Builders of packing and assembly machines need a 5/2 solenoid valve, monostable, to drive double-acting air cylinders. It sits on the machine frame close to its cylinder, often in a row of others, among dust and washing water. If current or air fails, it must go back to its rest position by itself, whichever way up it is mounted. Fitters must be able to switch it by hand with a screwdriver, leave it switched while they set up the machine, and turn it back. They wire the plug on site; the cable is theirs.

We make pneumatic components. We have machining, moulding, presswork, coil winding, finishing and assembly, and regular suppliers of castings, forgings, sintered parts, rubber, springs and fasteners.

| Need | Target or limit |
|---|---|
| Volume | 30,000 a year |
| Factory cost | €16 at most |
| Air | 2.5 to 10 bar, filtered, with or without oil |
| Flow, 6 bar supply, 0.5 bar drop | at least 600 Nl/min |
| Current | 24 V AC ±10%, 50/60 Hz; 10 VA to switch, 6 VA to hold |
| Ambient | -10 to 50 °C |
| Protection, plug fitted | IP65 |
| Life | 10 million switchings |
| Size with plug | 200 x 32 x 90 mm |
| Mass | 0.4 kg |
| Five main ports | G1/4, ISO 228-1 |
| Plug | industrial form B, M3 centre screw; cable 7 to 9 mm |
| Existing brackets, from the side | four M5: pairs 41 and 22 mm apart, rows 29.3 mm apart, one centreline |
| Existing brackets, from above | three M3: two 37.6 mm apart, the third midway and 21.2 mm across |

**Design reasoning**

**What the flow and the failure case ask**

At 6 bar with a 0.5 bar drop, 600 Nl/min needs about 15 mm² of effective area. Real passages lose about a third to contraction and stand in series, so three of them need about 40 mm² each.

The return is the harder case. It must work without air, which rules out an air spring on its own. It must also overcome seal friction at 10 bar, while switching must still work at 2.5 bar.

**Air moves the spool, the coil only moves a pilot**

A coil acting directly on the spool would have to push the return spring, up to 47 N, through 7 mm. A coil that fits a 32 mm width and takes 10 VA pulls about 5 N over 0.7 mm, by estimate. So the coil opens a 0.7 mm pilot orifice and the supply air does the work.

Air on the spool's own 9 mm bore would give only 64 mm² x 0.25 MPa = 16 N at 2.5 bar. A separate 21 mm piston gives 346 mm² x 0.25 = 86 N. The compressed spring takes 47 N of it and the air behind the spool 15 N, which leaves 24 N for friction. The acetal piston only pushes on the spool's end, so each follows its own bore.

**Five ports in 63 mm**

With all five G1/4 ports on one face, 21 mm apart and with 18 mm seats for the fittings, the body would be 102 mm long. The valve would then be about 215 mm, over the limit. I put 2 and 4 on top and 5, 1 and 3 below. Centres are 21 and 21.5 mm, and the chambers in the bore can follow every 10.5 to 11.5 mm.

Three chambers are 4.6 mm wide and the two exhaust chambers 6.6 mm; all are 14.6 mm across. The drilled port meets a 4.6 mm chamber in a window 9.8 x 4.6 = 45 mm². The ring between the 9 mm bore and the 4.5 mm stem is 48 mm². Window, ring and window in series act as 27 mm², or about 18 mm² after contraction. The opening past the seal, at the spool's shoulder, is about 48 mm² too; counted as a fourth, it leaves 23 mm², or 15.5 after contraction.

**Rubber on the spool**

A lapped metal spool has little friction, but needs a matched fit of a few microns, which the cost aim does not allow. I use four bought oval seals on a turned, hard-anodised aluminium spool. They are squeezed 6.5% (2.14 mm of section in 2.0 mm). The lands have 1 mm rounds so that the seals can ride in from the chambers. At half stroke all four seal crowns are on the lands, so one path shuts before the next opens.

Equal seals balance the supply pressure. Of the two O-rings at the spool's ends, the one at the piston sees only the exhaust. The one at the spring sees supply pressure and rubs harder: with 1 mm of contact and a friction of 0.15, by π x 8.7 x 1 x 1 MPa x 0.15 = 4 N at 10 bar.

**A spring inside the spool**

The return spring is 28.7 mm long at rest, and 17.2 mm of that lies in a pocket in the spool. This keeps the end cap to 15 mm. It has 1 mm wire, 16 active coils and 3.1 N/mm, which gives 26 N at rest and 47 N shifted. Stress is 8 x 47 x 5.9 / π x 1.26 = 890 MPa. For 10 million switchings I specify patented wire, shot-peened; the peening isn't in the model yet.

The spring alone would return the spool only while its seals are greased, so supply air pushes on the same end. It enters the spool by a 1.5 mm cross hole in the middle neck, which is open to port 1 throughout the stroke, and reaches the spring's pocket and the cap by a 2 mm drilling. The body needs no further passage. The cap has no vent, and a 19 x 2 mm O-ring seals it to the body. The ring lies round the sleeve's flange, which is therefore 18.6 mm across here and 23 mm at the piston; the two sleeves are separate pieces.

**Body and end housings**

The body is about 45 cm³. In zinc it would weigh 0.30 kg, which leaves too little for the coil and the rest. In aluminium it weighs 0.12 kg. Bore, chambers and ports need cutting in any case, so it is sawn from extruded bar, faced and bored on the lathe, then milled, drilled and tapped. It is painted, with ports, threads, bore and end faces masked, as O-rings seal on these faces.

The pilot housing needs a cylinder, a seat and crossing air passages. Machined from aluminium, each would be a separate operation. The cost aim decides for moulded PBT-GF30 with the passages cored by pins and slides. Steel balls shut two pin entries and are staked over; a third ball shuts a drilling in the body. The cap is moulded in the same material.

Two M4 screws hold each housing. At 10 bar the piston's air pulls 346 / 2 = 173 N on each pilot screw, and the air in the cap 426 / 2 = 213 N on each cap screw; 0.7 Nm gives about 875 N of preload. Beside the cylinder the thinnest wall is about 1.8 mm, so hoop stress is 1 x 10.5 / 1.8 = 6 MPa. The cap's 2 mm floor, 17 mm across, carries 0.75 x 1 x 8.5² / 2² = 14 MPa.

**The pilot: two seats, one plunger**

At 10 bar, air lifts the inlet seal with 1.2 mm² x 1 MPa = 1.2 N; the plunger spring holds it with 1.7 N. The seat of a 1 mm orifice would have 1.8 mm² and need 2.6 N, rising to 3 N with the plunger on the core, which is too much for the coil at 60 Hz. The plunger travels 0.7 mm. After 0.35 mm a second rubber insert meets the brass exhaust nozzle, and it then gives on its own spring while the plunger runs on to the core. Air at 10 bar holds this insert on the nozzle's 1.3 mm tip with at most 1.3 N; the plunger spring lifts it off with 1.8 N. At rest the piston's air leaves along a slot in the plunger and through the core.

Plunger and core are turned from magnetic stainless 430. The guide tube is non-magnetic 304, laser-welded to the core. Its 0.5 mm wall carries 1 x 4.5 / 0.5 = 9 MPa. A copper shading ring in the pole face holds the plunger while the alternating flux passes zero.

The override is a cam. A quarter turn brings its round under the plunger and lifts it 0.65 mm, or 0.5 mm once play is taken up. Both are past the 0.35 mm that shuts the exhaust. The round is concentric, so the plunger cannot turn it back.

**Coil and plug**

The winding has 1,500 turns of 0.236 mm wire. With a mean turn of 55 mm that is 82 m and 33 Ω. I estimate 0.35 A to switch and 0.19 A to hold.

The yoke is stamped steel. The leads pass through it in two slots that lie along the flux and leave (22 - 2 x 2.9) x 2.28 = 37 mm² of iron. Glass-filled flame-retardant nylon is moulded over winding, yoke and blades. An O-ring at each end of the coil's bore keeps water out.

The plug has a moulded shell and a snap-in holder with three stamped brass contacts. Shell, gland nut and gasket are moulded; the grommet is press-moulded rubber. For a 7 mm cable the grommet must shorten by about 0.9 mm, and the gland nut has 1.4 mm to go.

**Bought parts**

O-rings, oval and lip seals, screws, clamp plates, balls, the override's spring pin, the M3 insert and every washer but the plunger's are bought.

**Order of assembly**

1. Press the ball into the body. Stretch the seals on to the spool, grease it and slide it in. Add end seals, sleeves and bumper.
2. Weld tube to core, then press in shading ring and nozzle. Build the plunger.
3. Fit balls, override, plunger, tube and piston to the pilot housing and screw it on. Close the other end with O-ring, spring and cap.
4. Wind, solder and overmould the coil. Slide it over the tube between its seals and tighten its nut.
5. Build the plug and screw it down on its gasket.

**Check against the brief**

- Volume: the processes suit 30,000 a year, as every moulded or stamped piece has its own tool; machining and assembly times have still to be worked out.
- Cost: not costed. Moulded housings, extruded bar and bought seals serve it.
- Air range: to be tested. By the sums above, 10 bar puts at most 14 MPa on the plastic, whose short-term strength is about 130 MPa, and 9 MPa on the guide tube; the inlet seat has 1.7 N against 1.2 N. Creep, also under the screws, and pressure cycles must be worked out before release.
- Flow: to be tested; I estimate 15.5 to 18 mm² against the 15 needed. If it falls short, chambers and stroke must grow.
- Current: 8.4 VA to switch and 4.6 VA to hold at 24 V, by estimate. Both keep their limits, which count at nominal voltage, as coils are rated; at 26.4 V they rise by about a fifth, to 10.2 and 5.6 VA. Pull at 21.6 V and hot is about 3.5 N. At 60 Hz the hot coil's impedance rises from 74 to 84 Ω, which leaves 3.5 x (74 / 84)² = 2.7 N. The plunger's spring and the exhaust insert's push back with 1.95 + 0.56 = 2.5 N at most, so the margin is only 0.2 N, or 0.1 N with the coil on top, as the plunger weighs 11 g; the 3 N spring of a 1 mm orifice would miss. Winding or stroke must be changed for more pull, then tested at 50 and 60 Hz.
- Ambient, IP65 and life: to be tested. The return spring's estimated fatigue safety is 1.27.
- Size: met, 176 x 28 x 79 mm over gland, gasket and cable entry, against 200 x 32 x 90.
- Mass: met, about 0.36 kg summed from the pieces, against 0.4. I had aimed at 0.27 kg.
- Ports and bracket holes: met, with five G1/4 threads, 5.2 mm side holes 41 and 22 mm apart in rows 29.3 mm apart, and 3.2 mm holes from above, 37.6 mm apart and 21.2 mm across.
- Plug: blades 11 mm apart and an M3 centre screw; the blades' offsets from the screw are assumed and still to be checked against the standard.
- Cable: the grommet's sum covers 7 to 9 mm; its seal and grip are to be tested.
- Hand switching: latched at 90°, with at least 0.5 mm of lift against the 0.35 mm needed; the tolerances that eat into these 0.15 mm have still to be added up.
- Return without current or air: to be tested. At 10 bar I estimate 21 N of friction at the end of the stroke, and 4 N more from the air on the spring's O-ring. The 26 N of spring alone would do only with grease; dry seals would hold the spool. Users who start with oil mist must continue, as it washes the grease out. A stuck spool can keep a cylinder driven after the current is cut, so the end cap is airtight and supply air in it pushes on the spool's spring end: 59 mm² x 1 MPa = 59 N more at 10 bar, or 85 N with the spring, but only 15 N at 2.5 bar, where 86 - 47 - 15 = 24 N are left to switch. The return must be tested with dry seals at both pressures and without air, and switching at 2.5 bar. For the return without air, seals that rub less when dry must first be found. Mounting position hardly matters: spool and piston weigh under 0.1 N.

Three weak spots come from the bracket holes. They leave only 0.8 mm of web to the nearest port thread, and fittings must seal within 18 mm. They also limit the housing screws to 5 mm of engagement. As these screws bear on plastic, 0.7 Nm must be respected. Still open are the web's strength under a fitting's torque and whether the buyer's fittings keep within 18 mm.

design.py (build123d, millimetres) builds the pieces and their assembly, and ends with product, the parts list, where each made piece names the folder of its shop programs. Its other words: bodies: what moves as one, the first standing still; joins: how the copies of a body hold; joints: a tree, each at 0 in the pose drawn; holds_by: the pair that keeps a setting, or hand, or load; stops: copies that meet at the end of a range; followers: pushed along until they touch; springs: their two ends; order: each copy with the way it comes from, and how far; show: about six seconds of the product at work; stands: false if it is held, hung or bolted down; mounted: what a wall, door or bench holds; part_of: the larger machine; in_place: wound, tied or threaded where it sits; yearly: how many are made in a year; spec: the ratings, loads, sizes and flows of such a product. Part 1 of 2:

FILE: design.py
"""5/2 solenoid pilot valve with spring return: G1/4, 2.5 to 10 bar, 24 V AC."""
import math

from build123d import *


DRAFT, BORE_DRAFT, WALL, EDGE, SEAM = 1, 0.5, 2, 0.5, 0.2
LEFT, RIGHT, FRONT, REAR, BELOW, ABOVE = (-1, 0, 0), (1, 0, 0), (0, -1, 0), (0, 1, 0), (0, 0, -1), (0, 0, 1)

# Body
WIDTH, HEIGHT, BODY_L, CORNER = 26, 40, 63, 0.4
TOP, END = HEIGHT / 2, BODY_L / 2
BORE = 9  # H7
PITCH, EXHAUST_X = 10.5, 21.5  # from one chamber to the next: 5, 4, 1, 2, 3
OUTLETS = (-PITCH, PITCH)
INLETS = (-EXHAUST_X, 0, EXHAUST_X)  # exhaust, supply, exhaust
PORT_D, PORT_PITCH, PORT_DRILL, PORT_MOUTH = 13.157, 1.337, 11.8, 13.6  # G1/4, ISO 228-1
PORT_THREAD, PORT_DEPTH = 12.5, 14.6  # ISO 1179-1
UNDERCUT_D, UNDERCUT_W, EXHAUST_W, LAND_ROUND = 14.6, 4.6, 6.6, 1  # the seals ride in over the lands' rounds
EXHAUST_FROM = 2 * PITCH - UNDERCUT_W / 2
UNDERCUTS = [(-EXHAUST_FROM - EXHAUST_W, -EXHAUST_FROM), *[(x - UNDERCUT_W / 2, x + UNDERCUT_W / 2) for x in (-PITCH, 0, PITCH)],
             (EXHAUST_FROM, EXHAUST_FROM + EXHAUST_W)]
END_SEAT_D, END_SEAT_L, END_SEAL_ROOM, SEAT_LEAD = 12.05, 3.3, 2, 0.4
SIDE_HOLE = 5.2
SIDE_HOLES = [(s * x, z) for x, z in ((20.5, 13), (11, -16.3)) for s in (-1, 1)]
NOTCH_W, NOTCH_DEPTH, NOTCH_HOLE, NOTCH_X, NOTCH_Y = 8, 3.3, 3.2, 18.8, 10.6
NOTCHES = [(-NOTCH_X, -NOTCH_Y), (NOTCH_X, -NOTCH_Y), (0, NOTCH_Y)]  # their holes run right through
FEED_Y, FEED_Z, FEED_D, FEED_L = 9.4, -11.8, 2.7, 27  # pilot air runs along the body
BRANCH_X, BRANCH_Z, BRANCH_D, BRANCH_L = -4.5, -6.4, 1.8, 10  # from port 1, beyond its thread, to the feed
BALL_SEAT_D, BALL_SEAT_L = 2.47, 2.1  # reamed; the ball is pressed on to its step
FEED_WAY = Vector(BRANCH_X + END, 0, BRANCH_Z - FEED_Z).normalized()  # it rises clear of the side hole

# Housing screws, M4, two on a diagonal at each end; 0.7 Nm, as they bear on plastic; the side holes limit their depth
SCREW_D, SCREW_DRILL, SCREW_CLEAR, SCREW_THREAD, SCREW_DEPTH = 4, 3.3, 4.3, 7, 8.1
SCREW_Y, SCREW_Z = 9.2, 16
PILOT_SCREWS = [(-SCREW_Y, -SCREW_Z), (SCREW_Y, SCREW_Z)]
CAP_SCREWS = [(-SCREW_Y, SCREW_Z), (SCREW_Y, -SCREW_Z)]
LOCK_D, LOCK_BORE, LOCK_T = 7, 4.3, 0.5  # ribbed conical washer, drawn plain

# Spool, seals and piston, greased for life
SLEEVE_BORE, SLEEVE_D, FLANGE_D, FLANGE_T, FLANGE_ROOM, HUB_D, HUB_L = 8.9, 12, 23, 1.5, 1.6, 11.5, 1
BUMPER_D, BUMPER_BORE, BUMPER_T = 20, 11, 1.5  # stretched over the sleeve's hub
STROKE, LAND_D, STEM_D, LEAD_L, LEAD_H = 7, 8.7, 4.5, 1.2, 0.4
SEAL_D, SEAL_W, GROOVE_D, GROOVE_W, FLANK_TIP, FLANK_ROOT = 9.28, 1.4, 5, 1.5, 0.4, 0.9  # oval rings, squeezed 6.5%
SPOOL_X, SPOOL_L, POCKET_D, POCKET_L = -END - FLANGE_T - BUMPER_T - STROKE, 74.5, 7.2, 17.2
SPOOL_AIR_D, SPOOL_CROSS_D = 2, 1.5  # supply air reaches the end cap through the spool
# at half stroke all four seals stand in the full bore, so each path shuts before the next opens
LAND_EDGES = (UNDERCUT_W / 2 + LAND_ROUND, EXHAUST_FROM - LAND_ROUND)
SEALS = sorted(side * x - STROKE / 2 - SPOOL_X for x in LAND_EDGES for side in (-1, 1))
CYLINDER_D, CYLINDER_MOUTH, MOUTH_AT, CYLINDER_AT = 21, 22, 2.7, 4.2  # a cone leads the piston's seal in
PISTON_D, PISTON_L, PISTON_NUB, PISTON_BACK, PISTON_CROWN_D = 20.5, 5.3, 0.7, 1.5, 18.5
PISTON_GROOVE_D, PISTON_GROOVE_W, LIP_D, LIP_H = 15, 2.8, 21.5, 2.55

# End cap
CAP_L, CAP_SEAT = 15, 10.5
CAP_BORE, CUP_D, CUP_L, CAP_FLOOR = 17, 11, 3.5, 13
CAP_FLANGE_D = 18.6  # the cap's seal lies round this sleeve's flange
# 26 N at rest and 47 N shifted; the piston gives 86 N at 2.5 bar
RETURN_SPRING = dict(wire=1, outer=6.9, active_coils=16, free_length=37,
                     fitted_length=END + CAP_FLOOR - (SPOOL_X + SPOOL_L - POCKET_L))

# Pilot housing: depths count from its face on the body
PILOT_L, PILOT_SEAT, RISER_AT, OVERRIDE_AT = 38.5, 29.5, 18.5, 26
CYLINDER_FLOOR = -END - SPOOL_X + PISTON_L + PISTON_NUB
TOP_BALL, BALL_PROUD, DISH_RIM, TOP_DISH = 3.5, 0.35, 0.6, 0.2  # each ball stands proud of a shallow dish
BALL_SUNK = 0.2  # the rear balls lie under the mounting face
BALL_GRIP, STAKE_W, STAKE_H = 0.08, 0.3, 0.6  # each ball is pressed in hot and the rim staked over it
REAR_BALL, RISER_D, CROSS_D, GALLERY_D = 2.5, 3.2, 2.2, 2.4
ORIFICE, SEAT_D, SEAT_CONE, OUTLET_D, OUTLET_Y, VENT_W = 0.7, 4, 10, 1.8, -3.7, 2.5
SEAT_ROUND = 0.3  # narrows the crest that the inlet insert seals on
CHAMBER_D, CHAMBER_FLOOR, PLUNGER_AT, TUBE_SEAL_D, TUBE_SEAL_H = 10.3, 21, 27.5, 13, 1.2
FEED_SEAL_D, FEED_SEAL_H = 5.6, 1.15
PILOT_CORING, UNDER_POCKET, UNDER_POCKET_AT = 15.3, (19.6, 14.4, 5.5), (-26.8, 3.8)
UPPER_POCKET, UPPER_POCKET_AT = (6.4, 9, 8), (0.3, 13.5)
ROUND_POCKETS = [((-PILOT_L, 8.6, -10), RIGHT, 4.8, 17), ((0, 4.2, 13.4), LEFT, 3.4, 21.5)]
COIL_POCKET = [(-11.3, -10.3), (-4, -10.3), (-3, -12.5), (4, -12.5), (4, -4), (5.8, -4), (5.8, -9), (11.3, -9), (11.3, 9.2),
               (4.3, 9.2), (4.3, 0), (-4.5, 0), (-4.5, 18), (-11.3, 18)]

# Override: heights count from the valve's axis
OVERRIDE_BORE, OVERRIDE_D, SLOT_W, OVERRIDE_TURN = 5.85, 5.4, 1, 90
CAM_D, CAM_BORE, CAM_FLAT, CAM_FOOT, CAM_TOP = 4.3, 4.6, 1.2, 2.3, 6.5
OVERRIDE_SEAL_Z, OVERRIDE_GROOVE_D, OVERRIDE_GROOVE_W = 8.7, 3.2, 2
PIN_D, PIN_HOLE, PIN_L, PIN_Z, PIN_OFFSET = 1.5, 1.47, 10, 11.8, 2.3  # the spring pin is 1.7 when free

# Solenoid
LIFT, PLUNGER_D, PLUNGER_L, PLUNGER_EDGE, WELL_D, WELL_L = 0.7, 8.9, 26, 0.1, 4.6, 6
AIR_SLOT_W, AIR_SLOT_H, POCKET_LEAD = 2, 0.8, 0.15
INSERT_D, INSERT_T, INSERT_MOUTH, INSERT_LIP, INDENT = 3.5, 1.5, 2.8, 0.3, 0.15
FLOAT_D, FLOAT, OVERTRAVEL, BACK_HOLE_D, BACK_HOLE_L = 3.8, 0.6, 0.35, 3, 4.5  # the exhaust insert floats on a spring
RETAINER_D, RETAINER_BORE, RETAINER_T = WELL_D + 0.03, 2.6, 1  # pressed on to the well's floor
TUBE_D, TUBE_BORE, TUBE_THREAD, TUBE_BASE, TUBE_RELIEF_D, TUBE_RELIEF_W = 10, 9, 14, 7.5, 12.6, 2  # M14x1
COLLAR_D, COLLAR_T, COLLAR_FLATS, THREAD_EDGE = 17, 1.5, 15, 0.6
SPIGOT_D, SPIGOT_L, NOZZLE_SEAT, NOZZLE_GRIP = 8.97, 5, 2.5, 0.02
NOZZLE_D, NOZZLE_TIP, NOZZLE_L, NOZZLE_SHANK, EXHAUST_D = 3.2, 1.3, WELL_L + OVERTRAVEL, 3, 0.8
SHADE_D, SHADE_BORE, SHADE_T, SHADE_DEPTH, SHADE_GRIP = 7.6, 6, 2, 2.1, 0.08
PLUNGER_SPRING = dict(wire=0.35, outer=4.3, active_coils=6, free_length=10.5, fitted_length=WELL_L + LIFT - RETAINER_T)
INSERT_SPRING = dict(wire=0.25, outer=2.7, active_coils=6, free_length=5.6, fitted_length=BACK_HOLE_L)
PILOT_END, PLUNGER_X = -END - PILOT_L, -END - PLUNGER_AT
POLE_X = PLUNGER_X - PLUNGER_L - LIFT
TUBE_L = PILOT_END - POLE_X + SPIGOT_L
WELD_VEE, CORE_L, CORE_THREAD_L = 0.3, 24, 6  # M10x1 for the coil nut
VENT_THREAD, VENT_THREAD_L, VENT_DRILL, VENT_DEPTH, VENT_MOUTH = 5, 6, 4.2, 19, 5.8  # M5 pilot exhaust

# Coil
COIL_L, COIL_TOP, COIL_BOTTOM, COIL_BORE = 35.5, 20.5, -14, 10.2
COIL_X = PILOT_END - COIL_L / 2
COVER, RECESS_D, RECESS_L, NUT_INSERT_D, NUT_INSERT_L = 2.8, 17.6, 1.6, 4, 5
COIL_SEAL_D = 11.6  # an O-ring at each end keeps water off yoke and bore
YOKE_T, YOKE_W, YOKE_BEND, YOKE_FOOT = 2.28, 22, 1.2, -11.5
YOKE_L, YOKE_TOP = COIL_L - 2 * COVER, COIL_TOP - NUT_INSERT_L
EARTH_HOLE, LEAD_W, LEAD_T, START_SLOT = 2.3, 1.2, 0.5, 0.4
LEAD_SLOT_L, LEAD_SLOT_W = 4.5, 2.9  # they lie along the flux, to leave it iron
CARRIER_L, CARRIER_W, CARRIER_GRIP = 6.8, 19, 0.08
BOBBIN_L, BOBBIN_D, CHEEK_D, CHEEK_T, WINDING_D = YOKE_L - 2 * YOKE_T, 12.2, 23.2, 1.2, 22.6
NUT_D, NUT_T, NUT_FLUTES, NUT_MOUTH = 25, 4.8, 8, 12.6
NUT_HUB_D, NUT_HUB_L = 12.6, 1.6  # carries the thread on into the coil
WAVE_D, WAVE_BORE, WAVE_T, WAVE_RECESS = 21, 13, 0.5, 0.3  # of 0.3 strip, drawn at its pressed height

# Plug face after industrial form B: blades 6.3 x 0.8, 11 apart, M3 in the middle; their offsets are assumed
BLADE_W, BLADE_T, BLADE_H, BLADE_ROOT, TAIL_W = 6.3, 0.8, 12, 3.8, 2.2
ANCHOR_D = 1.6  # the casing flows through each blade's root
POLES, EARTH = [(6, -5.5), (6, 5.5)], (-8, 0)
LEAD_SLOTS = [(x, y + math.copysign(LEAD_T / 2, y)) for x, y in POLES]  # each round a tail and its lead
BLADES = [Pos(*p) for p in POLES] + [Pos(*EARTH) * Rot(0, 0, 90)]

# Plug: heights count from the shell's rim
PLUG_L, PLUG_W, PLUG_H, PLUG_EDGE = 34, 25, 35, 0.8
RIBS, RIB_Z, RIB_PITCH, RIB_W, RIB_H = 5, 12, 4.3, 1.4, 0.4
SCREW_WELL_D, SCREW_WELL_L, CENTRE_HOLE = 8.6, 6, 3.4
HEAD_SEAL_D, HEAD_SEAL_BORE, HEAD_SEAL_T = 7, 3.2, 0.5
GASKET_L, GASKET_W, GASKET_H = 37.6, 27.6, 5.6
GASKET_T, GASKET_SQUEEZE, GASKET_PAD = 1.8, 0.3, 0.6
PLUG_Z = COIL_TOP + GASKET_T - GASKET_SQUEEZE
BOSS_D, BOSS_L, BOSS_Z, BOSS_BLEND = 24.6, 14.5, 24.6, 1.5
GLAND_D, GLAND_L, GLAND_GAP, GLAND_FLUTES, CABLE_HOLE = 25, 8.7, 1.3, 10, 11.5
GLAND_THREAD, GLAND_THREAD_L, GLAND_SHANK, GLAND_BORE, GLAND_FACE = 20, 9, 8.3, 15.5, 4  # M20x1.5
GROMMET_SEAT, GROMMET_D, GROMMET_BORE, GROMMET_L = 18.3, 18, 9, 6
THRUST_BORE, THRUST_T = 10.5, 1.6  # ISO 7092
HOLDER_L, HOLDER_W, HOLDER_T, BARB_W, BARB_H, BARB_Z, BARB_PLAY = 30.8, 21.8, 3, 6, 0.5, 1.2, 0.2
TOWER_H, TOWER_WALL, BARRIER_H, CELL_L, CELL_W, POST_D = 15, 1.1, 4.5, 2.6, 5.7, 6.4
GUIDE_L, GUIDE_W, GUIDE_LEAD = BLADE_W + 0.4, BLADE_T + 0.5, 0.6  # a slot leads each blade to its fork
CONTACT_T, CONTACT_W, CONTACT_BEND, TAB_END, CLAMP_X = 0.76, 6.5, 0.8, 7.5, 4.25
FORK_X = -CONTACT_T / 2  # the fork grips the middle of its blade
FORK_L, FORK_W, FORK_SLOT, FORK_MOUTH, FORK_ROOT, FORK_GAP, FORK_BARB = 12.6, 4, 1.6, 2.4, 2.6, 0.64, 0.3
CLAMP_D, CLAMP_L, CLAMP_COLLAR, PLATE_T, CONTACT_GRIP, CONTACT_PLAY = 3, 5, 0.9, 0.8, 0.06, 0.2  # M3

ALONG, BACK = Rot(0, 90, 0), Rot(0, -90, 0)  # a round piece's z toward the cap, or toward the coil
ON_FLOOR = (Align.CENTER, Align.CENTER, Align.MIN)


def lean(length, angle=DRAFT):
    return length * math.tan(math.radians(angle))


def revolved(*points):
    """The solid of an outline of (radius, z), turned about z."""
    with BuildPart() as solid:
        with BuildSketch(Plane.XZ):
            Polygon(*points, align=None)
        revolve(axis=Axis.Z)
    return solid.part


def ring(outside, inside, length):
    return revolved((inside / 2, 0), (outside / 2, 0), (outside / 2, length), (inside / 2, length))


def pin(at, way, d, length, draft=0, point=False):
    """The room that a core pin, a flat drill or a pointed drill leaves."""
    tip = length + point * lean(d / 2, 31)
    return Plane(at, z_dir=way) * revolved((0, 0), (d / 2, 0), (d / 2 - lean(length, draft), length), (0, tip))


def o_ring(bore, cord):
    # drawn as sold, neither stretched nor squeezed
    with BuildPart() as seal:
        Torus((bore + cord) / 2, cord / 2)
    return seal.part


def oval_seal():
    with BuildPart() as seal:
        with BuildSketch(Plane.XZ):
            with Locations(((SEAL_D + GROOVE_D) / 4, 0)):
                SlotOverall((SEAL_D - GROOVE_D) / 2, SEAL_W)
        revolve(axis=Axis.Z)
    return seal.part


def lip_seal():
    bore, lip = PISTON_GROOVE_D / 2, LIP_D / 2
    return revolved((bore, 0), (PISTON_D / 2, 0), (lip, LIP_H - 0.2), (lip - 0.5, LIP_H), (lip - 1.2, 1.1),
                    (bore + 1, 1.1), (bore + 0.5, LIP_H), (bore - 0.15, LIP_H - 0.2))


def coil_spring(sizes):
    return ring(sizes["outer"], sizes["outer"] - 2 * sizes["wire"], sizes["fitted_length"])


def spool_bore():
    """Five chambers between rounded lands, and a seat at each end for seal and sleeve."""
    land, chamber, seat = BORE / 2, UNDERCUT_D / 2, END_SEAT_D / 2
    end = [(END - END_SEAT_L, land), (END - END_SEAT_L, seat), (END - SEAT_LEAD, seat), (END, seat + lean(SEAT_LEAD, 30)), (END, 0)]
    chambers = [point for a, b in UNDERCUTS for point in ((a, land), (a, chamber), (b, chamber), (b, land))]
    with BuildPart() as room:
        with BuildSketch() as section:
            Polygon(*[(-x, r) for x, r in reversed(end)], *chambers, *end, align=None)
            fillet(section.vertices().group_by(Axis.Y)[1].sort_by(Axis.X)[1:-1], LAND_ROUND)
        revolve(axis=Axis.X)
    return room.part


def make_body():
    chamfer_h = (PORT_MOUTH - PORT_D) / 2
    port = revolved((0, 0), (PORT_MOUTH / 2, 0), (PORT_D / 2, chamfer_h), (PORT_D / 2, PORT_THREAD),
                    (PORT_DRILL / 2, PORT_THREAD), (PORT_DRILL / 2, PORT_DEPTH), (0, PORT_DEPTH))
    with BuildPart() as body:
        with BuildSketch(Plane.YZ):
            RectangleRounded(WIDTH, HEIGHT, CORNER)
        extrude(amount=END, both=True)
        add(spool_bore(), mode=Mode.SUBTRACT)
        for side, places in ((1, OUTLETS), (-1, INLETS)):
            for x in places:
                add(Plane((x, 0, side * TOP), z_dir=(0, 0, -side)) * port, mode=Mode.SUBTRACT)
        for side, screws in ((-1, PILOT_SCREWS), (1, CAP_SCREWS)):
            way = (-side, 0, 0)
            for y, z in screws:
                add(pin((side * END, y, z), way, SCREW_D, SCREW_THREAD), mode=Mode.SUBTRACT)
                add(pin((side * END, y, z), way, SCREW_DRILL, SCREW_DEPTH, point=True), mode=Mode.SUBTRACT)
        # M5 screws through the side, or M3 screws from above, hold the valve
        with BuildSketch(Plane.XZ):
            with Locations(*SIDE_HOLES):
                Circle(SIDE_HOLE / 2)
        extrude(amount=WIDTH, both=True, mode=Mode.SUBTRACT)
        with BuildSketch(Plane.XY.offset(TOP)):
            with Locations(*[(x, y + math.copysign(NOTCH_W / 2, y)) for x, y in NOTCHES]):
                SlotCenterToCenter(NOTCH_W, NOTCH_W, rotation=90)
        extrude(amount=-NOTCH_DEPTH, mode=Mode.SUBTRACT)
        with Locations(*NOTCHES):
            Hole(NOTCH_HOLE / 2)
        add(pin((-END, FEED_Y, FEED_Z), FEED_WAY, FEED_D, FEED_L + 1, point=True).translate(-FEED_WAY), mode=Mode.SUBTRACT)
        for d, depth in ((BRANCH_D, BRANCH_L), (BALL_SEAT_D, BALL_SEAT_L)):
            add(pin((BRANCH_X, WIDTH / 2, BRANCH_Z), FRONT, d, depth, point=True), mode=Mode.SUBTRACT)
    return body.part


def spool_outline():
    """(radius, z) from the piston's end to the spring's, with lead-ins for the end seals."""
    land, low = LAND_D / 2, LAND_D / 2 - LEAD_H
    return [(low, 0), (land, LEAD_L), (land, SPOOL_L - LEAD_L), (low, SPOOL_L)]


def spool_necks():
    """(radius, z) round the room between each seal's flank and the next."""
    land, stem, tip, root = LAND_D / 2, STEM_D / 2, GROOVE_W / 2 + FLANK_TIP, GROOVE_W / 2 + FLANK_ROOT
    return [[(land, a + tip), (stem, a + root), (stem, b - root), (land, b - tip)] for a, b in zip(SEALS, SEALS[1:])]


def make_spool():
    with BuildPart() as spool:
        with BuildSketch(Plane.XZ):
            Polygon((0, 0), *spool_outline(), (0, SPOOL_L), align=None)
            for neck in spool_necks():
                Polygon(*neck, align=None, mode=Mode.SUBTRACT)
            with Locations(*[(LAND_D / 2, z) for z in SEALS]):
                Rectangle(LAND_D - GROOVE_D, GROOVE_W, mode=Mode.SUBTRACT)
        revolve(axis=Axis.Z)
        with Locations((0, 0, SPOOL_L)):
            Hole(POCKET_D / 2, POCKET_L)
        # the middle neck is always open to port 1; its air passes into the spring's pocket
        middle = (SEALS[1] + SEALS[2]) / 2
        add(pin((0, 0, SPOOL_L), BELOW, SPOOL_AIR_D, SPOOL_L - middle + 1, point=True), mode=Mode.SUBTRACT)
        add(pin((0, -LAND_D / 2, middle), REAR, SPOOL_CROSS_D, LAND_D), mode=Mode.SUBTRACT)
    return spool.part


def make_sleeve(flange_d=FLANGE_D):
    """Guides the spool and shuts the end seal's room."""
    inner, spigot = SLEEVE_BORE / 2, END_SEAT_L - END_SEAL_ROOM
    return revolved((inner, -FLANGE_T - HUB_L), (HUB_D / 2, -FLANGE_T - HUB_L), (HUB_D / 2, -FLANGE_T), (flange_d / 2, -FLANGE_T),
                    (flange_d / 2, 0), (SLEEVE_D / 2, 0), (SLEEVE_D / 2, spigot), (inner, spigot))


def make_cap_sleeve():
    return make_sleeve(CAP_FLANGE_D)


def make_bumper():
    return ring(BUMPER_D, BUMPER_BORE, BUMPER_T)


def make_piston():
    """It only pushes on the spool's end, so that each follows its own bore."""
    rim, groove, crown, top = PISTON_D / 2, PISTON_GROOVE_D / 2, PISTON_CROWN_D / 2, PISTON_BACK + PISTON_GROOVE_W
    with BuildPart() as piston:
        with BuildSketch(Plane.XZ):
            Polygon((0, 0), (rim, 0), (rim, PISTON_BACK), (groove, PISTON_BACK), (groove, top), (crown, top), (crown, PISTON_L),
                    (2, PISTON_L), (1.9, PISTON_L + PISTON_NUB), (0, PISTON_L + PISTON_NUB), align=None)
            Polygon((2.1, WALL), (5.6, WALL), (5.7, PISTON_L), (2, PISTON_L), align=None, mode=Mode.SUBTRACT)
        revolve(axis=Axis.Z)
    return piston.part


def end_housing(side, length, seat, screws, coring):
    """What pilot housing and cap share: the block, screw seats, the sleeve's recess and cored pockets."""
    face = Plane((0, 0, 0), x_dir=(0, side, 0), z_dir=(side, 0, 0))
    places = [(side * y, z) for y, z in screws]
    with BuildPart() as housing:
        with BuildSketch(face):
            RectangleRounded(WIDTH, HEIGHT, CORNER)
        extrude(amount=length, taper=BORE_DRAFT if side > 0 else 0)  # the cap has draft
        chamfer(housing.faces().filter_by(Plane.YZ).edges(), SEAM)
        with BuildSketch(face.offset(length)):
            with Locations(*[(math.copysign(WIDTH / 2, y), math.copysign(TOP, z)) for y, z in places]):
                RectangleRounded(4 * (WIDTH / 2 - SCREW_Y), 4 * (TOP - SCREW_Z), EDGE)
        extrude(amount=seat - length, taper=BORE_DRAFT, mode=Mode.SUBTRACT)
        for y, z in screws:
            add(pin((0, y, z), face.z_dir, SCREW_CLEAR + 2 * lean(seat, BORE_DRAFT), seat, BORE_DRAFT), mode=Mode.SUBTRACT)
        add(pin((0, 0, 0), face.z_dir, FLANGE_D + 0.3, FLANGE_ROOM), mode=Mode.SUBTRACT)
        with BuildSketch(face) as pockets:
            Rectangle(WIDTH - 2 * WALL, HEIGHT - 2 * WALL)
            Circle(FLANGE_D / 2 + 1.3, mode=Mode.SUBTRACT)
            Rectangle(WIDTH, 18, mode=Mode.SUBTRACT)
            with Locations(*[(y, math.copysign(TOP / 2, z)) for y, z in places]):
                Rectangle(10.4, TOP, mode=Mode.SUBTRACT)
            if side < 0:
                with Locations((-FEED_Y, FEED_Z)):
                    Rectangle(FEED_SEAL_D + WALL, FEED_SEAL_D + WALL, mode=Mode.SUBTRACT)
            fillet(pockets.vertices(), 0.7)
            with Locations(*[(math.copysign(9.6, y), math.copysign(10.2, z)) for y, z in places]):
                Circle(1.6)
        extrude(amount=coring, taper=DRAFT, mode=Mode.SUBTRACT)
        if side < 0:  # the cap is airtight
            with BuildSketch(face):  # the vent opens downward
                Rectangle(VENT_W, HEIGHT, align=(Align.CENTER, Align.MAX))
            extrude(amount=FLANGE_ROOM + 1, taper=DRAFT, mode=Mode.SUBTRACT)
    return housing.part


def make_end_cap():
    with BuildPart() as cap:
        add(end_housing(1, CAP_L, CAP_SEAT, CAP_SCREWS, CAP_FLOOR))
        add(pin((0, 0, 0), RIGHT, CAP_BORE, CAP_FLOOR, DRAFT), mode=Mode.SUBTRACT)
        # a cup on the floor centres the spring
        add(pin((CAP_FLOOR, 0, 0), LEFT, CUP_D, CUP_L, DRAFT))
        add(pin((CAP_FLOOR - CUP_L, 0, 0), RIGHT, POCKET_D + 0.2, CUP_L, DRAFT), mode=Mode.SUBTRACT)
    return cap.part


def dish(at, way, ball_d, depth):
    return pin(at, way, ball_d + 2 * (DISH_RIM + lean(depth, 30)), depth, 30)


def top_cores():
    """The override's bore, and the riser to the inlet seat, which a ball shuts."""
    override, riser = (-OVERRIDE_AT, 0, TOP), (-RISER_AT, 0, TOP)
    return [pin(override, BELOW, OVERRIDE_BORE, TOP - CAM_TOP, BORE_DRAFT), pin(override, BELOW, CAM_BORE, TOP - CAM_FOOT),
            dish(riser, BELOW, TOP_BALL, TOP_DISH), pin(riser, BELOW, TOP_BALL - BALL_GRIP, TOP_BALL - 0.5),
            pin(riser, BELOW, RISER_D, TOP - FEED_Z + 1.5, DRAFT)]


def rear_cores():
    """The cross passage from gallery to riser, which a ball shuts, and the hole for the override's pin."""
    cross, dowel = (-RISER_AT, WIDTH / 2, FEED_Z), (PIN_OFFSET - OVERRIDE_AT, WIDTH / 2, PIN_Z)
    return [dish(cross, FRONT, REAR_BALL, BALL_PROUD + BALL_SUNK),
            pin(cross, FRONT, REAR_BALL - BALL_GRIP, REAR_BALL), pin(cross, FRONT, CROSS_D, WIDTH / 2, DRAFT),
            pin(dowel, FRONT, CROSS_D, (WIDTH - PIN_L) / 2, DRAFT), pin(dowel, FRONT, PIN_HOLE, (WIDTH + PIN_L) / 2)]


def pilot_blank():
    """The pilot housing as moulded."""
    end, mouth, bore = (-PILOT_L, 0, 0), CYLINDER_MOUTH / 2, CYLINDER_D / 2
    with BuildPart() as pilot:
        add(end_housing(-1, PILOT_L, PILOT_SEAT, PILOT_SCREWS, PILOT_CORING))
        add(BACK * revolved((0, 0), (mouth, 0), (mouth - lean(MOUTH_AT), MOUTH_AT), (bore, CYLINDER_AT),
                            (bore - lean(CYLINDER_FLOOR - CYLINDER_AT, BORE_DRAFT), CYLINDER_FLOOR), (0, CYLINDER_FLOOR)), mode=Mode.SUBTRACT)
        add(pin((0, FEED_Y, FEED_Z), LEFT, FEED_SEAL_D, FEED_SEAL_H), mode=Mode.SUBTRACT)
        add(pin((0, FEED_Y, FEED_Z), LEFT, GALLERY_D, RISER_AT + 1.5, DRAFT), mode=Mode.SUBTRACT)
        # the guide tube's thread and seal, the plunger's chamber, the inlet seat and the outlet to the piston
        add(pin(end, RIGHT, TUBE_THREAD, TUBE_BASE), mode=Mode.SUBTRACT)
        add(pin(end, RIGHT, TUBE_SEAL_D, TUBE_BASE + TUBE_SEAL_H), mode=Mode.SUBTRACT)
        add(pin(end, RIGHT, CHAMBER_D, PILOT_L - CHAMBER_FLOOR, BORE_DRAFT), mode=Mode.SUBTRACT)
        add(pin((-CHAMBER_FLOOR, 0, 0), LEFT, SEAT_D, PLUNGER_AT + INSERT_LIP + INDENT - CHAMBER_FLOOR, SEAT_CONE))
        fillet(pilot.edges(Select.LAST).sort_by(Axis.X)[0], SEAT_ROUND)
        add(pin((-RISER_AT, 0, 0), LEFT, ORIFICE, PILOT_SEAT - RISER_AT, -BORE_DRAFT), mode=Mode.SUBTRACT)
        add(pin((-CYLINDER_FLOOR, OUTLET_Y, 0), LEFT, OUTLET_D, CHAMBER_FLOOR - CYLINDER_FLOOR, BORE_DRAFT), mode=Mode.SUBTRACT)
        # cored behind the coil and from below
        with BuildSketch(Plane.YZ.offset(-PILOT_L)) as pocket:
            Polygon(*COIL_POCKET, align=None)
            Circle(TUBE_THREAD / 2 + 1.8, mode=Mode.SUBTRACT)
            fillet(pocket.vertices(), EDGE)
        extrude(amount=PILOT_L - RISER_AT, taper=BORE_DRAFT, mode=Mode.SUBTRACT)
        with BuildSketch(Plane.YZ.offset(-PILOT_L)):
            with Locations(UPPER_POCKET_AT):
                RectangleRounded(*UPPER_POCKET[:2], 1)
        extrude(amount=UPPER_POCKET[2], taper=DRAFT, mode=Mode.SUBTRACT)
        for round_pocket in ROUND_POCKETS:
            add(pin(*round_pocket, DRAFT), mode=Mode.SUBTRACT)
        with BuildSketch(Plane.XY.offset(-TOP)):
            with Locations(UNDER_POCKET_AT):
                RectangleRounded(*UNDER_POCKET[:2], 1)
        extrude(amount=UNDER_POCKET[2], taper=DRAFT, mode=Mode.SUBTRACT)
        # riser and cross passage keep their wall where they pass the pocket's floor
        with Locations((-RISER_AT, 0, FEED_Z + 1)):
            Box(2 * (RISER_AT - CYLINDER_FLOOR), WIDTH / 3, 3 * WALL)
        for core in top_cores() + rear_cores():
            add(core, mode=Mode.SUBTRACT)
    return pilot.part


def ball_seats():
    """The mouth of each plugged passage, with z outward, and its ball's size."""
    return [(Plane((-RISER_AT, 0, TOP - TOP_DISH), z_dir=ABOVE), TOP_BALL),
            (Plane((-RISER_AT, WIDTH / 2 - BALL_PROUD - BALL_SUNK, FEED_Z), z_dir=REAR), REAR_BALL)]


def make_pilot_housing():
    with BuildPart() as pilot:
        add(pilot_blank())
        for mouth, d in ball_seats():
            add(mouth * revolved((d / 2 - STAKE_W, 0), (d / 2, -STAKE_H), (d / 2, 0)))
    return pilot.part


def make_override():
    """A quarter turn brings the cam's round under the plunger, which cannot turn it back; the pin's groove ends the turn."""
    waist = PIN_OFFSET - PIN_D / 2 - 0.05
    with BuildPart() as override:
        with Locations((0, 0, CAM_TOP)):
            Cylinder(OVERRIDE_D / 2, TOP - CAM_TOP, align=ON_FLOOR)
        with BuildSketch(Plane.XY.offset(CAM_FOOT)):
            Circle(CAM_D / 2)
            with Locations((-CAM_FLAT, 0)):
                Rectangle(CAM_D, CAM_D, align=(Align.MAX, Align.CENTER), mode=Mode.SUBTRACT)
        extrude(amount=CAM_TOP - CAM_FOOT)
        add(Pos(0, 0, OVERRIDE_SEAL_Z - OVERRIDE_GROOVE_W / 2) * ring(OVERRIDE_BORE, OVERRIDE_GROOVE_D, OVERRIDE_GROOVE_W), mode=Mode.SUBTRACT)
        with BuildSketch(Plane.XY.offset(PIN_Z)):
            Circle(OVERRIDE_BORE / 2)
            with Locations((waist - OVERRIDE_D, waist - OVERRIDE_D)):
                RectangleRounded(2 * OVERRIDE_D, 2 * OVERRIDE_D, waist, mode=Mode.SUBTRACT)
        extrude(amount=PIN_D / 2 + 0.1, both=True, mode=Mode.SUBTRACT)
        with Locations((0, 0, TOP)):
            Box(SLOT_W, OVERRIDE_BORE, 3, mode=Mode.SUBTRACT)
    return override.part


def make_plunger():
    with BuildPart() as plunger:
        Cylinder(PLUNGER_D / 2, PLUNGER_L, align=ON_FLOOR)
        chamfer(plunger.edges().filter_by(GeomType.CIRCLE), PLUNGER_EDGE)
        with Locations((0, PLUNGER_D / 2)):  # exhaust air passes along the slot
            Box(AIR_SLOT_W, 2 * AIR_SLOT_H, PLUNGER_L, align=ON_FLOOR, mode=Mode.SUBTRACT)
        # the inlet insert snaps in behind a lip
        add(pin((0, 0, 0), ABOVE, INSERT_MOUTH, INSERT_LIP), mode=Mode.SUBTRACT)
        add(pin((0, 0, INSERT_LIP), ABOVE, INSERT_D, INSERT_T), mode=Mode.SUBTRACT)
        with Locations((0, 0, PLUNGER_L)):
            CounterBoreHole(FLOAT_D / 2, WELL_D / 2, WELL_L, WELL_L + INSERT_T + FLOAT)
            Hole(BACK_HOLE_D / 2, WELL_L + INSERT_T + BACK_HOLE_L)
        for z, way, d in ((0, ABOVE, INSERT_MOUTH), (PLUNGER_L, BELOW, WELL_D), (PLUNGER_L - WELL_L, BELOW, FLOAT_D)):
            add(pin((0, 0, z), way, d + 2 * POCKET_LEAD, 1.5 * POCKET_LEAD, 45), mode=Mode.SUBTRACT)
    return plunger.part


def make_retaining_washer():
    return ring(RETAINER_D, RETAINER_BORE, RETAINER_T)


def make_seat_insert():
    with BuildPart() as insert:
        Cylinder(INSERT_D / 2, INSERT_T, align=ON_FLOOR)
    return insert.part


def make_guide_tube():
    thread, relief = TUBE_THREAD / 2, TUBE_RELIEF_D / 2
    with BuildPart() as tube:
        with BuildSketch(Plane.XZ):
            Polygon((TUBE_BORE / 2, -TUBE_BASE), (thread - THREAD_EDGE, -TUBE_BASE), (thread, THREAD_EDGE - TUBE_BASE), (thread, -TUBE_RELIEF_W),
                    (relief, -TUBE_RELIEF_W), (relief, 0), (COLLAR_D / 2, 0), (COLLAR_D / 2, COLLAR_T), (TUBE_D / 2, COLLAR_T),
                    (TUBE_D / 2, TUBE_L), (TUBE_BORE / 2, TUBE_L), align=None)
        revolve(axis=Axis.Z)
        Box(2 * COLLAR_D, COLLAR_FLATS, 3 * TUBE_L, mode=Mode.INTERSECT)
    return tube.part


def make_core():
    with BuildPart() as core:
        with BuildSketch(Plane.XZ):
            Polygon((0, 0), (SPIGOT_D / 2, 0), (SPIGOT_D / 2, SPIGOT_L), (TUBE_D / 2 - WELD_VEE, SPIGOT_L), (TUBE_D / 2, SPIGOT_L + WELD_VEE),
                    (TUBE_D / 2, CORE_L - THREAD_EDGE), (TUBE_D / 2 - THREAD_EDGE, CORE_L), (0, CORE_L), align=None)
        revolve(axis=Axis.Z)
        Hole(NOZZLE_SEAT / 2)
        add(pin((0, 0, CORE_L), (0, 0, -1), VENT_DRILL, VENT_DEPTH, point=True), mode=Mode.SUBTRACT)
        add(pin((0, 0, CORE_L), (0, 0, -1), VENT_THREAD, VENT_THREAD_L), mode=Mode.SUBTRACT)
        add(pin((0, 0, CORE_L), BELOW, VENT_MOUTH, THREAD_EDGE, 45), mode=Mode.SUBTRACT)
        add(ring(SHADE_D + SHADE_GRIP, SHADE_BORE + SHADE_GRIP, SHADE_DEPTH), mode=Mode.SUBTRACT)
    return core.part


def nozzle_outline():
    """(radius, z) from the tip to the collar that centres the plunger spring."""
    return [(NOZZLE_TIP / 2, NOZZLE_L), (NOZZLE_D / 2, 1), (NOZZLE_D / 2, 0)]


def make_exhaust_nozzle():
    """Of brass, so that it leads no flux past the working gap."""
    shank = (NOZZLE_SEAT + NOZZLE_GRIP) / 2
    with BuildPart() as nozzle:
        with BuildSketch(Plane.XZ):
            Polygon((0, NOZZLE_L), *nozzle_outline(), (shank, 0), (shank, -NOZZLE_SHANK), (0, -NOZZLE_SHANK), align=None)
        revolve(axis=Axis.Z)
        Hole(EXHAUST_D / 2)
    return nozzle.part


def make_shading_ring():
    return ring(SHADE_D, SHADE_BORE, SHADE_T)


def make_return_spring():
    return coil_spring(RETURN_SPRING)


def make_plunger_spring():
    return coil_spring(PLUNGER_SPRING)


def make_insert_spring():
    return coil_spring(INSERT_SPRING)


def winding_room(outside):
    half = BOBBIN_L / 2 - CHEEK_T
    rim = half + lean((outside - BOBBIN_D) / 2)
    return revolved((BOBBIN_D / 2, -half), (outside / 2, -rim), (outside / 2, rim), (BOBBIN_D / 2, half))


def start_lead():
    """The wire's start comes up a slot in the cheek, clear of the layers, and runs back over their tape."""
    x = POLES[0][0]
    with BuildPart() as lead:
        with Locations((x, BOBBIN_D / 2 + 0.1, 0)):
            Box(BOBBIN_L / 2 - CHEEK_T + START_SLOT - x, LEAD_W, 10, align=Align.MIN)
    return lead.part


def make_bobbin():
    half = BOBBIN_L / 2
    with BuildPart() as bobbin:
        Cylinder(CHEEK_D / 2, BOBBIN_L)
        add(winding_room(CHEEK_D + 1), mode=Mode.SUBTRACT)
        add(BACK * start_lead(), mode=Mode.SUBTRACT)
        for side in (-1, 1):
            add(pin((0, 0, 0), (0, 0, side), COIL_BORE, half, -BORE_DRAFT), mode=Mode.SUBTRACT)
    return bobbin.part


def lead_sections():
    with BuildSketch() as leads:
        with Locations(*[(x, y + math.copysign((BLADE_T + LEAD_T) / 2, y)) for x, y in POLES]):
            Rectangle(LEAD_W, LEAD_T)
    return leads.sketch


def make_winding():
    # 1,500 turns draw 0.35 A to pull in, with 5 N against the springs' 2.5 N, and 0.19 A to hold
    with BuildPart() as winding:
        add(ALONG * winding_room(WINDING_D))
        add(start_lead())
        # start and finish, skeined, rise through the carrier to the blades' eyes, where they are soldered in the open
        with BuildSketch(Plane.XY.offset(BOBBIN_D / 2)):
            add(lead_sections())
        extrude(amount=COIL_TOP - BLADE_ROOT / 2 - BOBBIN_D / 2)
    return winding.part


def make_blade_carrier():
    """Holds the two live blades until the coil is moulded, and sleeves their tails and leads through the yoke."""
    with BuildPart() as carrier:
        with BuildSketch():
            with Locations((POLES[0][0], 0)):
                RectangleRounded(CARRIER_L, CARRIER_W, 1)
        extrude(amount=NUT_INSERT_L - BLADE_ROOT)
        with BuildSketch():
            with Locations(*LEAD_SLOTS):
                SlotOverall(LEAD_SLOT_L + CARRIER_GRIP, LEAD_SLOT_W + CARRIER_GRIP)
        extrude(amount=-YOKE_T)
        chamfer(carrier.edges().group_by(Axis.Z)[0], SEAM)
        with BuildSketch():
            add(lead_sections())
            with Locations(*POLES):
                Rectangle(TAIL_W - CARRIER_GRIP, BLADE_T)
        extrude(amount=YOKE_T, both=True, mode=Mode.SUBTRACT)
    return carrier.part


def make_yoke():
    with BuildPart() as yoke:
        with BuildSketch(Plane.XZ):
            with Locations((0, -TOP)):
                RectangleRounded(YOKE_L, 2 * (YOKE_TOP + TOP), YOKE_BEND + YOKE_T)
                RectangleRounded(BOBBIN_L, 2 * (YOKE_TOP + TOP - YOKE_T), YOKE_BEND, mode=Mode.SUBTRACT)
        extrude(amount=YOKE_W / 2, both=True)
        split(bisect_by=Plane.XY.offset(YOKE_FOOT))
        Cylinder(COIL_BORE / 2, COIL_L, rotation=(0, 90, 0), mode=Mode.SUBTRACT)
        with BuildSketch(Plane.XY.offset(YOKE_TOP)):
            with Locations(*LEAD_SLOTS):
                SlotOverall(LEAD_SLOT_L, LEAD_SLOT_W)
        extrude(amount=-YOKE_T, mode=Mode.SUBTRACT)
        with Locations(EARTH):
            Hole(EARTH_HOLE / 2)
    return yoke.part


def blade_outline():
    half = [(TAIL_W / 2, -NUT_INSERT_L - YOKE_T), (TAIL_W / 2, -BLADE_ROOT), (BLADE_W / 2, -BLADE_ROOT),
            (BLADE_W / 2, BLADE_H - 1), (BLADE_W / 2 - 1, BLADE_H)]
    return half + [(-x, z) for x, z in reversed(half)]


def make_blade():
    with BuildPart() as blade:
        with BuildSketch(Plane.XZ):
            Polygon(*blade_outline(), align=None)
            with Locations((0, -BLADE_ROOT / 2)):
                Circle(ANCHOR_D / 2, mode=Mode.SUBTRACT)
        extrude(amount=BLADE_T / 2, both=True)
    return blade.part


def make_nut_insert():
    return revolved((1.5, -NUT_INSERT_L), (NUT_INSERT_D / 2, -NUT_INSERT_L), (NUT_INSERT_D / 2, 0), (1.5, 0))


def coil_inserts():
    face = Pos(0, 0, COIL_TOP)
    return [make_yoke(), ALONG * make_bobbin(), make_winding(), Pos(0, 0, YOKE_TOP) * make_blade_carrier(),
            face * make_nut_insert(), *[face * at * make_blade() for at in BLADES]]


def coil_block():
    with BuildPart() as block:
        with BuildSketch(Plane.YZ):
            foot = WIDTH / 2 - lean(COIL_TOP - COIL_BOTTOM, BORE_DRAFT)  # draft on the sides
            Polygon((-foot, COIL_BOTTOM), (foot, COIL_BOTTOM), (WIDTH / 2, COIL_TOP), (-WIDTH / 2, COIL_TOP), align=None)
        extrude(amount=COIL_L / 2, both=True)
        fillet(block.edges(), EDGE)
        for side, recess in ((1, RECESS_D), (-1, WAVE_BORE)):  # for the tube's collar, the nut's hub and the seals
            add(pin((side * COIL_L / 2, 0, 0), (-side, 0, 0), recess, RECESS_L, DRAFT), mode=Mode.SUBTRACT)
            add(pin((side * YOKE_L / 2, 0, 0), (side, 0, 0), COIL_SEAL_D, COVER), mode=Mode.SUBTRACT)
            add(pin((side * (COIL_L / 2 - RECESS_L), 0, 0), (-side, 0, 0), COIL_SEAL_D + EDGE, EDGE, 40), mode=Mode.SUBTRACT)
        with BuildSketch(Plane.XY.offset(COIL_BOTTOM)):  # two grooves thin the lower corners
            with GridLocations(0, 18, 1, 2):
                SlotOverall(BOBBIN_L - 2 * CHEEK_T, 3)
        extrude(amount=3.5, taper=5, mode=Mode.SUBTRACT)
    return block.part


def make_coil_casing():
    with BuildPart() as casing:
        add(coil_block())
        Cylinder(BOBBIN_D / 2 - EDGE, YOKE_L, rotation=(0, 90, 0), mode=Mode.SUBTRACT)
        with Locations((0, 0, COIL_TOP)):
            Hole(NUT_INSERT_D / 2, NUT_INSERT_L)
        for insert in coil_inserts():
            add(insert, mode=Mode.SUBTRACT)
    return casing.part


def flutes(outside, count, radius, depth, length, start):
    """Finger grooves round a nut, deeper toward +z."""
    with BuildPart() as grooves:
        with PolarLocations(outside / 2 + radius - depth, count, start):
            Cone(radius, radius + lean(length), length, align=ON_FLOOR)
    return grooves.part


def make_coil_nut():
    rim, thread = NUT_D / 2, TUBE_D / 2
    with BuildPart() as nut:
        with BuildSketch(Plane.XZ):
            Polygon((thread, -NUT_HUB_L), (NUT_HUB_D / 2, -NUT_HUB_L), (NUT_HUB_D / 2, WAVE_RECESS),
                    (WAVE_D / 2 + 0.3, WAVE_RECESS), (WAVE_D / 2 + 0.3, 0), (rim - 1, 0), (rim, 1),
                    (rim - lean(NUT_T - 1), NUT_T), (NUT_MOUTH / 2, NUT_T), (thread, NUT_T - 1), align=None)
        revolve(axis=Axis.Z)
        add(flutes(NUT_D, NUT_FLUTES, 14, 0.6, NUT_T, 22.5), mode=Mode.SUBTRACT)
        with PolarLocations(8.3, NUT_FLUTES):  # cored from behind
            Cone(1.6, 1.5, NUT_T - WALL, align=ON_FLOOR, mode=Mode.SUBTRACT)
    return nut.part


def make_plug_gasket():
    with BuildPart() as gasket:
        Box(GASKET_L, GASKET_W, GASKET_H, align=ON_FLOOR)
        fillet(gasket.edges().filter_by_position(Axis.Z, 1, GASKET_H), EDGE)
        with BuildSketch(Plane.XY.offset(GASKET_T)):
            RectangleRounded(PLUG_L, PLUG_W, PLUG_EDGE)
        extrude(amount=GASKET_H, mode=Mode.SUBTRACT)
        # only the shell's rim squeezes it; the holder then lands on the lower field
        with Locations((0, 0, GASKET_T)):
            Box(HOLDER_L, HOLDER_W, 2 * GASKET_SQUEEZE, mode=Mode.SUBTRACT)
        # two pads are squeezed into the shell's windows and shut them
        with Locations(*[(0, side * PLUG_W / 2, GASKET_T - GASKET_SQUEEZE + (BARB_Z + HOLDER_T) / 2) for side in (-1, 1)]):
            Box(BARB_W + 1.1, 2 * GASKET_PAD, HOLDER_T - BARB_Z + GASKET_SQUEEZE)
        Hole(CENTRE_HOLE / 2)
        with Locations(*BLADES):
            Box(BLADE_W + 0.5, BLADE_T + 0.5, 2 * GASKET_H, mode=Mode.SUBTRACT)
    return gasket.part


def plug_room():
    """The inside of the shell, with the rebate for the contact holder."""
    with BuildPart() as room:
        with BuildSketch():
            RectangleRounded(PLUG_L - 2 * WALL, PLUG_W - 2 * WALL, 1)
        extrude(amount=PLUG_H - WALL, taper=BORE_DRAFT)
        Box(HOLDER_L + 0.2, HOLDER_W + 0.2, HOLDER_T, align=ON_FLOOR)
    return room.part


def barb_windows():
    return Pos(0, 0, BARB_Z) * Box(BARB_W + 0.4, PLUG_W, HOLDER_T - BARB_Z, align=ON_FLOOR, mode=Mode.PRIVATE)


def entry_blend():
    """The round between the cable entry and the shell's end wall."""
    with BuildPart() as blend:
        with BuildSketch(Plane.XZ):
            with Locations((-PLUG_L / 2 - BOSS_BLEND, BOSS_Z + BOSS_D / 2 + BOSS_BLEND - 0.1)):
                Rectangle(BOSS_BLEND + 1, BOSS_BLEND + 1, align=(Align.MIN, Align.MAX))
                Circle(BOSS_BLEND + 0.02, mode=Mode.SUBTRACT)
        revolve(axis=Axis((0, 0, BOSS_Z), RIGHT))
        with BuildSketch(Plane.YZ):
            RectangleRounded(PLUG_W - 0.2, PLUG_H - 0.1, PLUG_EDGE, align=(Align.CENTER, Align.MIN))
        extrude(amount=-PLUG_L, mode=Mode.INTERSECT)
    return blend.part


def make_plug_shell():
    mouth, inward = (-PLUG_L / 2 - BOSS_L, 0, BOSS_Z), (1, 0, 0)
    with BuildPart() as shell:
        Box(PLUG_L, PLUG_W, PLUG_H, align=ON_FLOOR)
        fillet(shell.edges().filter_by_position(Axis.Z, 1, PLUG_H), PLUG_EDGE)
        # the cable entry stands a little over the top and runs out into it
        with BuildSketch(Plane(mouth, x_dir=inward, z_dir=(0, 1, 0))) as boss:
            Polygon((0, 0), (BOSS_L + 4.5, 0), (BOSS_L + 4.5, BOSS_D / 2 - 2.5), (BOSS_L + 2, BOSS_D / 2),
                    (0, BOSS_D / 2 - lean(BOSS_L + 2, BORE_DRAFT)), align=None)
            fillet(boss.vertices().sort_by(Axis.Y)[-2], PLUG_EDGE)
            fillet(boss.vertices().sort_by(Axis.Y)[-1], 2.5)
        revolve(axis=Axis(mouth, inward))
        add(entry_blend())
        with BuildSketch(Plane.YZ):
            with Locations(*[(side * PLUG_W / 2, RIB_Z + k * RIB_PITCH) for side in (-1, 1) for k in range(RIBS)]):
                Ellipse(RIB_H, RIB_W / 2)
        extrude(amount=PLUG_L / 2 - 0.9, both=True)
        add(plug_room(), mode=Mode.SUBTRACT)
        add(barb_windows(), mode=Mode.SUBTRACT)
        add(pin((0, 0, PLUG_H - WALL), (0, 0, -1), SCREW_WELL_D + 3, SCREW_WELL_L, DRAFT))
        add(pin((0, 0, PLUG_H), (0, 0, -1), SCREW_WELL_D, SCREW_WELL_L, DRAFT), mode=Mode.SUBTRACT)
        fillet(shell.edges().filter_by(GeomType.CIRCLE).sort_by_distance((0, 0, PLUG_H))[0], EDGE)
        Hole(CENTRE_HOLE / 2)
        add(pin(mouth, inward, GLAND_THREAD, GLAND_THREAD_L), mode=Mode.SUBTRACT)
        add(pin(mouth, inward, GROMMET_SEAT, BOSS_L, BORE_DRAFT), mode=Mode.SUBTRACT)
        add(pin(mouth, inward, CABLE_HOLE, BOSS_L + 2 * WALL, BORE_DRAFT), mode=Mode.SUBTRACT)
    return shell.part


def make_contact_holder():
    back, front, room = -GUIDE_L / 2 - TOWER_WALL, TAB_END + CONTACT_PLAY / 2, CONTACT_W + CONTACT_PLAY
    with BuildPart() as holder:
        with BuildSketch():
            RectangleRounded(HOLDER_L, HOLDER_W, 1)
        extrude(amount=HOLDER_T)
        with BuildSketch(Plane.YZ):
            Polygon((HOLDER_W / 2, BARB_Z + BARB_PLAY), (HOLDER_W / 2 + BARB_H, BARB_Z + BARB_PLAY), (HOLDER_W / 2 + BARB_H, BARB_Z + EDGE),
                    (HOLDER_W / 2, HOLDER_T), align=None)
            mirror(about=Plane.YZ)
        extrude(amount=BARB_W / 2, both=True)
        # a screwdriver in these slots lifts the shell's wall off the barbs
        with GridLocations(0, HOLDER_W, 1, 2):
            Box(BARB_W - WALL, WALL, 2 * (BARB_Z + BARB_PLAY), mode=Mode.SUBTRACT)
        with BuildSketch(Plane.XY.offset(HOLDER_T)):
            with Locations(*[place * Pos(back, 0) for place in BLADES]):
                RectangleRounded(front + TOWER_WALL - back, room + 2 * TOWER_WALL, 1, align=(Align.MIN, Align.CENTER))
            Rectangle(POST_D + WALL, WALL)
        extrude(amount=TOWER_H + BARRIER_H - HOLDER_T, taper=BORE_DRAFT)
        # walls on three sides of each terminal keep its plate from turning and the strands under it
        with BuildSketch(Plane.XY.offset(TOWER_H)):
            with Locations(*[place * Pos(front, 0) for place in BLADES]):
                Rectangle(front - back, room, align=(Align.MAX, Align.CENTER))
        extrude(amount=BARRIER_H, taper=-BORE_DRAFT, mode=Mode.SUBTRACT)
        # a hollow post carries the centre screw's pull from the shell down to the gasket
        post = PLUG_H - WALL - SCREW_WELL_L
        add(pin((0, 0, 0), ABOVE, POST_D, post, BORE_DRAFT))
        for way in (ABOVE, BELOW):
            add(pin((0, 0, post / 2), way, CENTRE_HOLE, post / 2, -BORE_DRAFT), mode=Mode.SUBTRACT)
        with BuildSketch():
            with Locations(*BLADES):
                Rectangle(CELL_L, CELL_W)
                Rectangle(GUIDE_L, GUIDE_W)
                with Locations((TAB_END - CELL_L / 2, 0)):  # cored under the terminal
                    Rectangle(CELL_L, CELL_W)
        extrude(amount=TOWER_H - FORK_ROOT, taper=BORE_DRAFT, mode=Mode.SUBTRACT)
        with BuildSketch():
            with Locations(*BLADES):
                Rectangle(GUIDE_L + 2 * GUIDE_LEAD, GUIDE_W + 2 * GUIDE_LEAD)
        extrude(amount=2 * GUIDE_LEAD, taper=30, mode=Mode.SUBTRACT)
        # a contact's barbed shank bites into each roof, which keys its collar and clears its bend
        with Locations(*[place * Pos(0, 0, TOWER_H) for place in BLADES]):
            with Locations((FORK_X + CONTACT_T / 2, 0)):
                Box(CONTACT_T - CONTACT_GRIP, FORK_W, 3 * FORK_ROOT, mode=Mode.SUBTRACT)
                Box(CONTACT_T + 2 * CONTACT_BEND, room, 2 * CONTACT_BEND + EDGE, mode=Mode.SUBTRACT)
            with Locations((CLAMP_X, 0)):
                Hole((CLAMP_D + CONTACT_T + CONTACT_PLAY) / 2, CLAMP_L - PLATE_T)
    return holder.part


def fork_outline():
    """Half the fork, (y, z) from the root of its slot round prong and barb; z = 0 is the tab's underside."""
    return [(FORK_SLOT / 2, -FORK_ROOT), (FORK_SLOT / 2, 3 - FORK_L), (FORK_GAP / 2, 2 - FORK_L), (FORK_GAP / 2, 1.2 - FORK_L),
            (FORK_MOUTH / 2, -FORK_L), (FORK_W / 2, -FORK_L), (FORK_W / 2, -FORK_ROOT - EDGE),
            (FORK_W / 2 + FORK_BARB, 0.3 - FORK_ROOT), (FORK_W / 2 + FORK_BARB, 0.8 - FORK_ROOT),
            (FORK_W / 2, 0.8 - FORK_ROOT), (FORK_W / 2, -CONTACT_BEND - 0.1), (CONTACT_W / 2, -CONTACT_BEND - 0.1)]
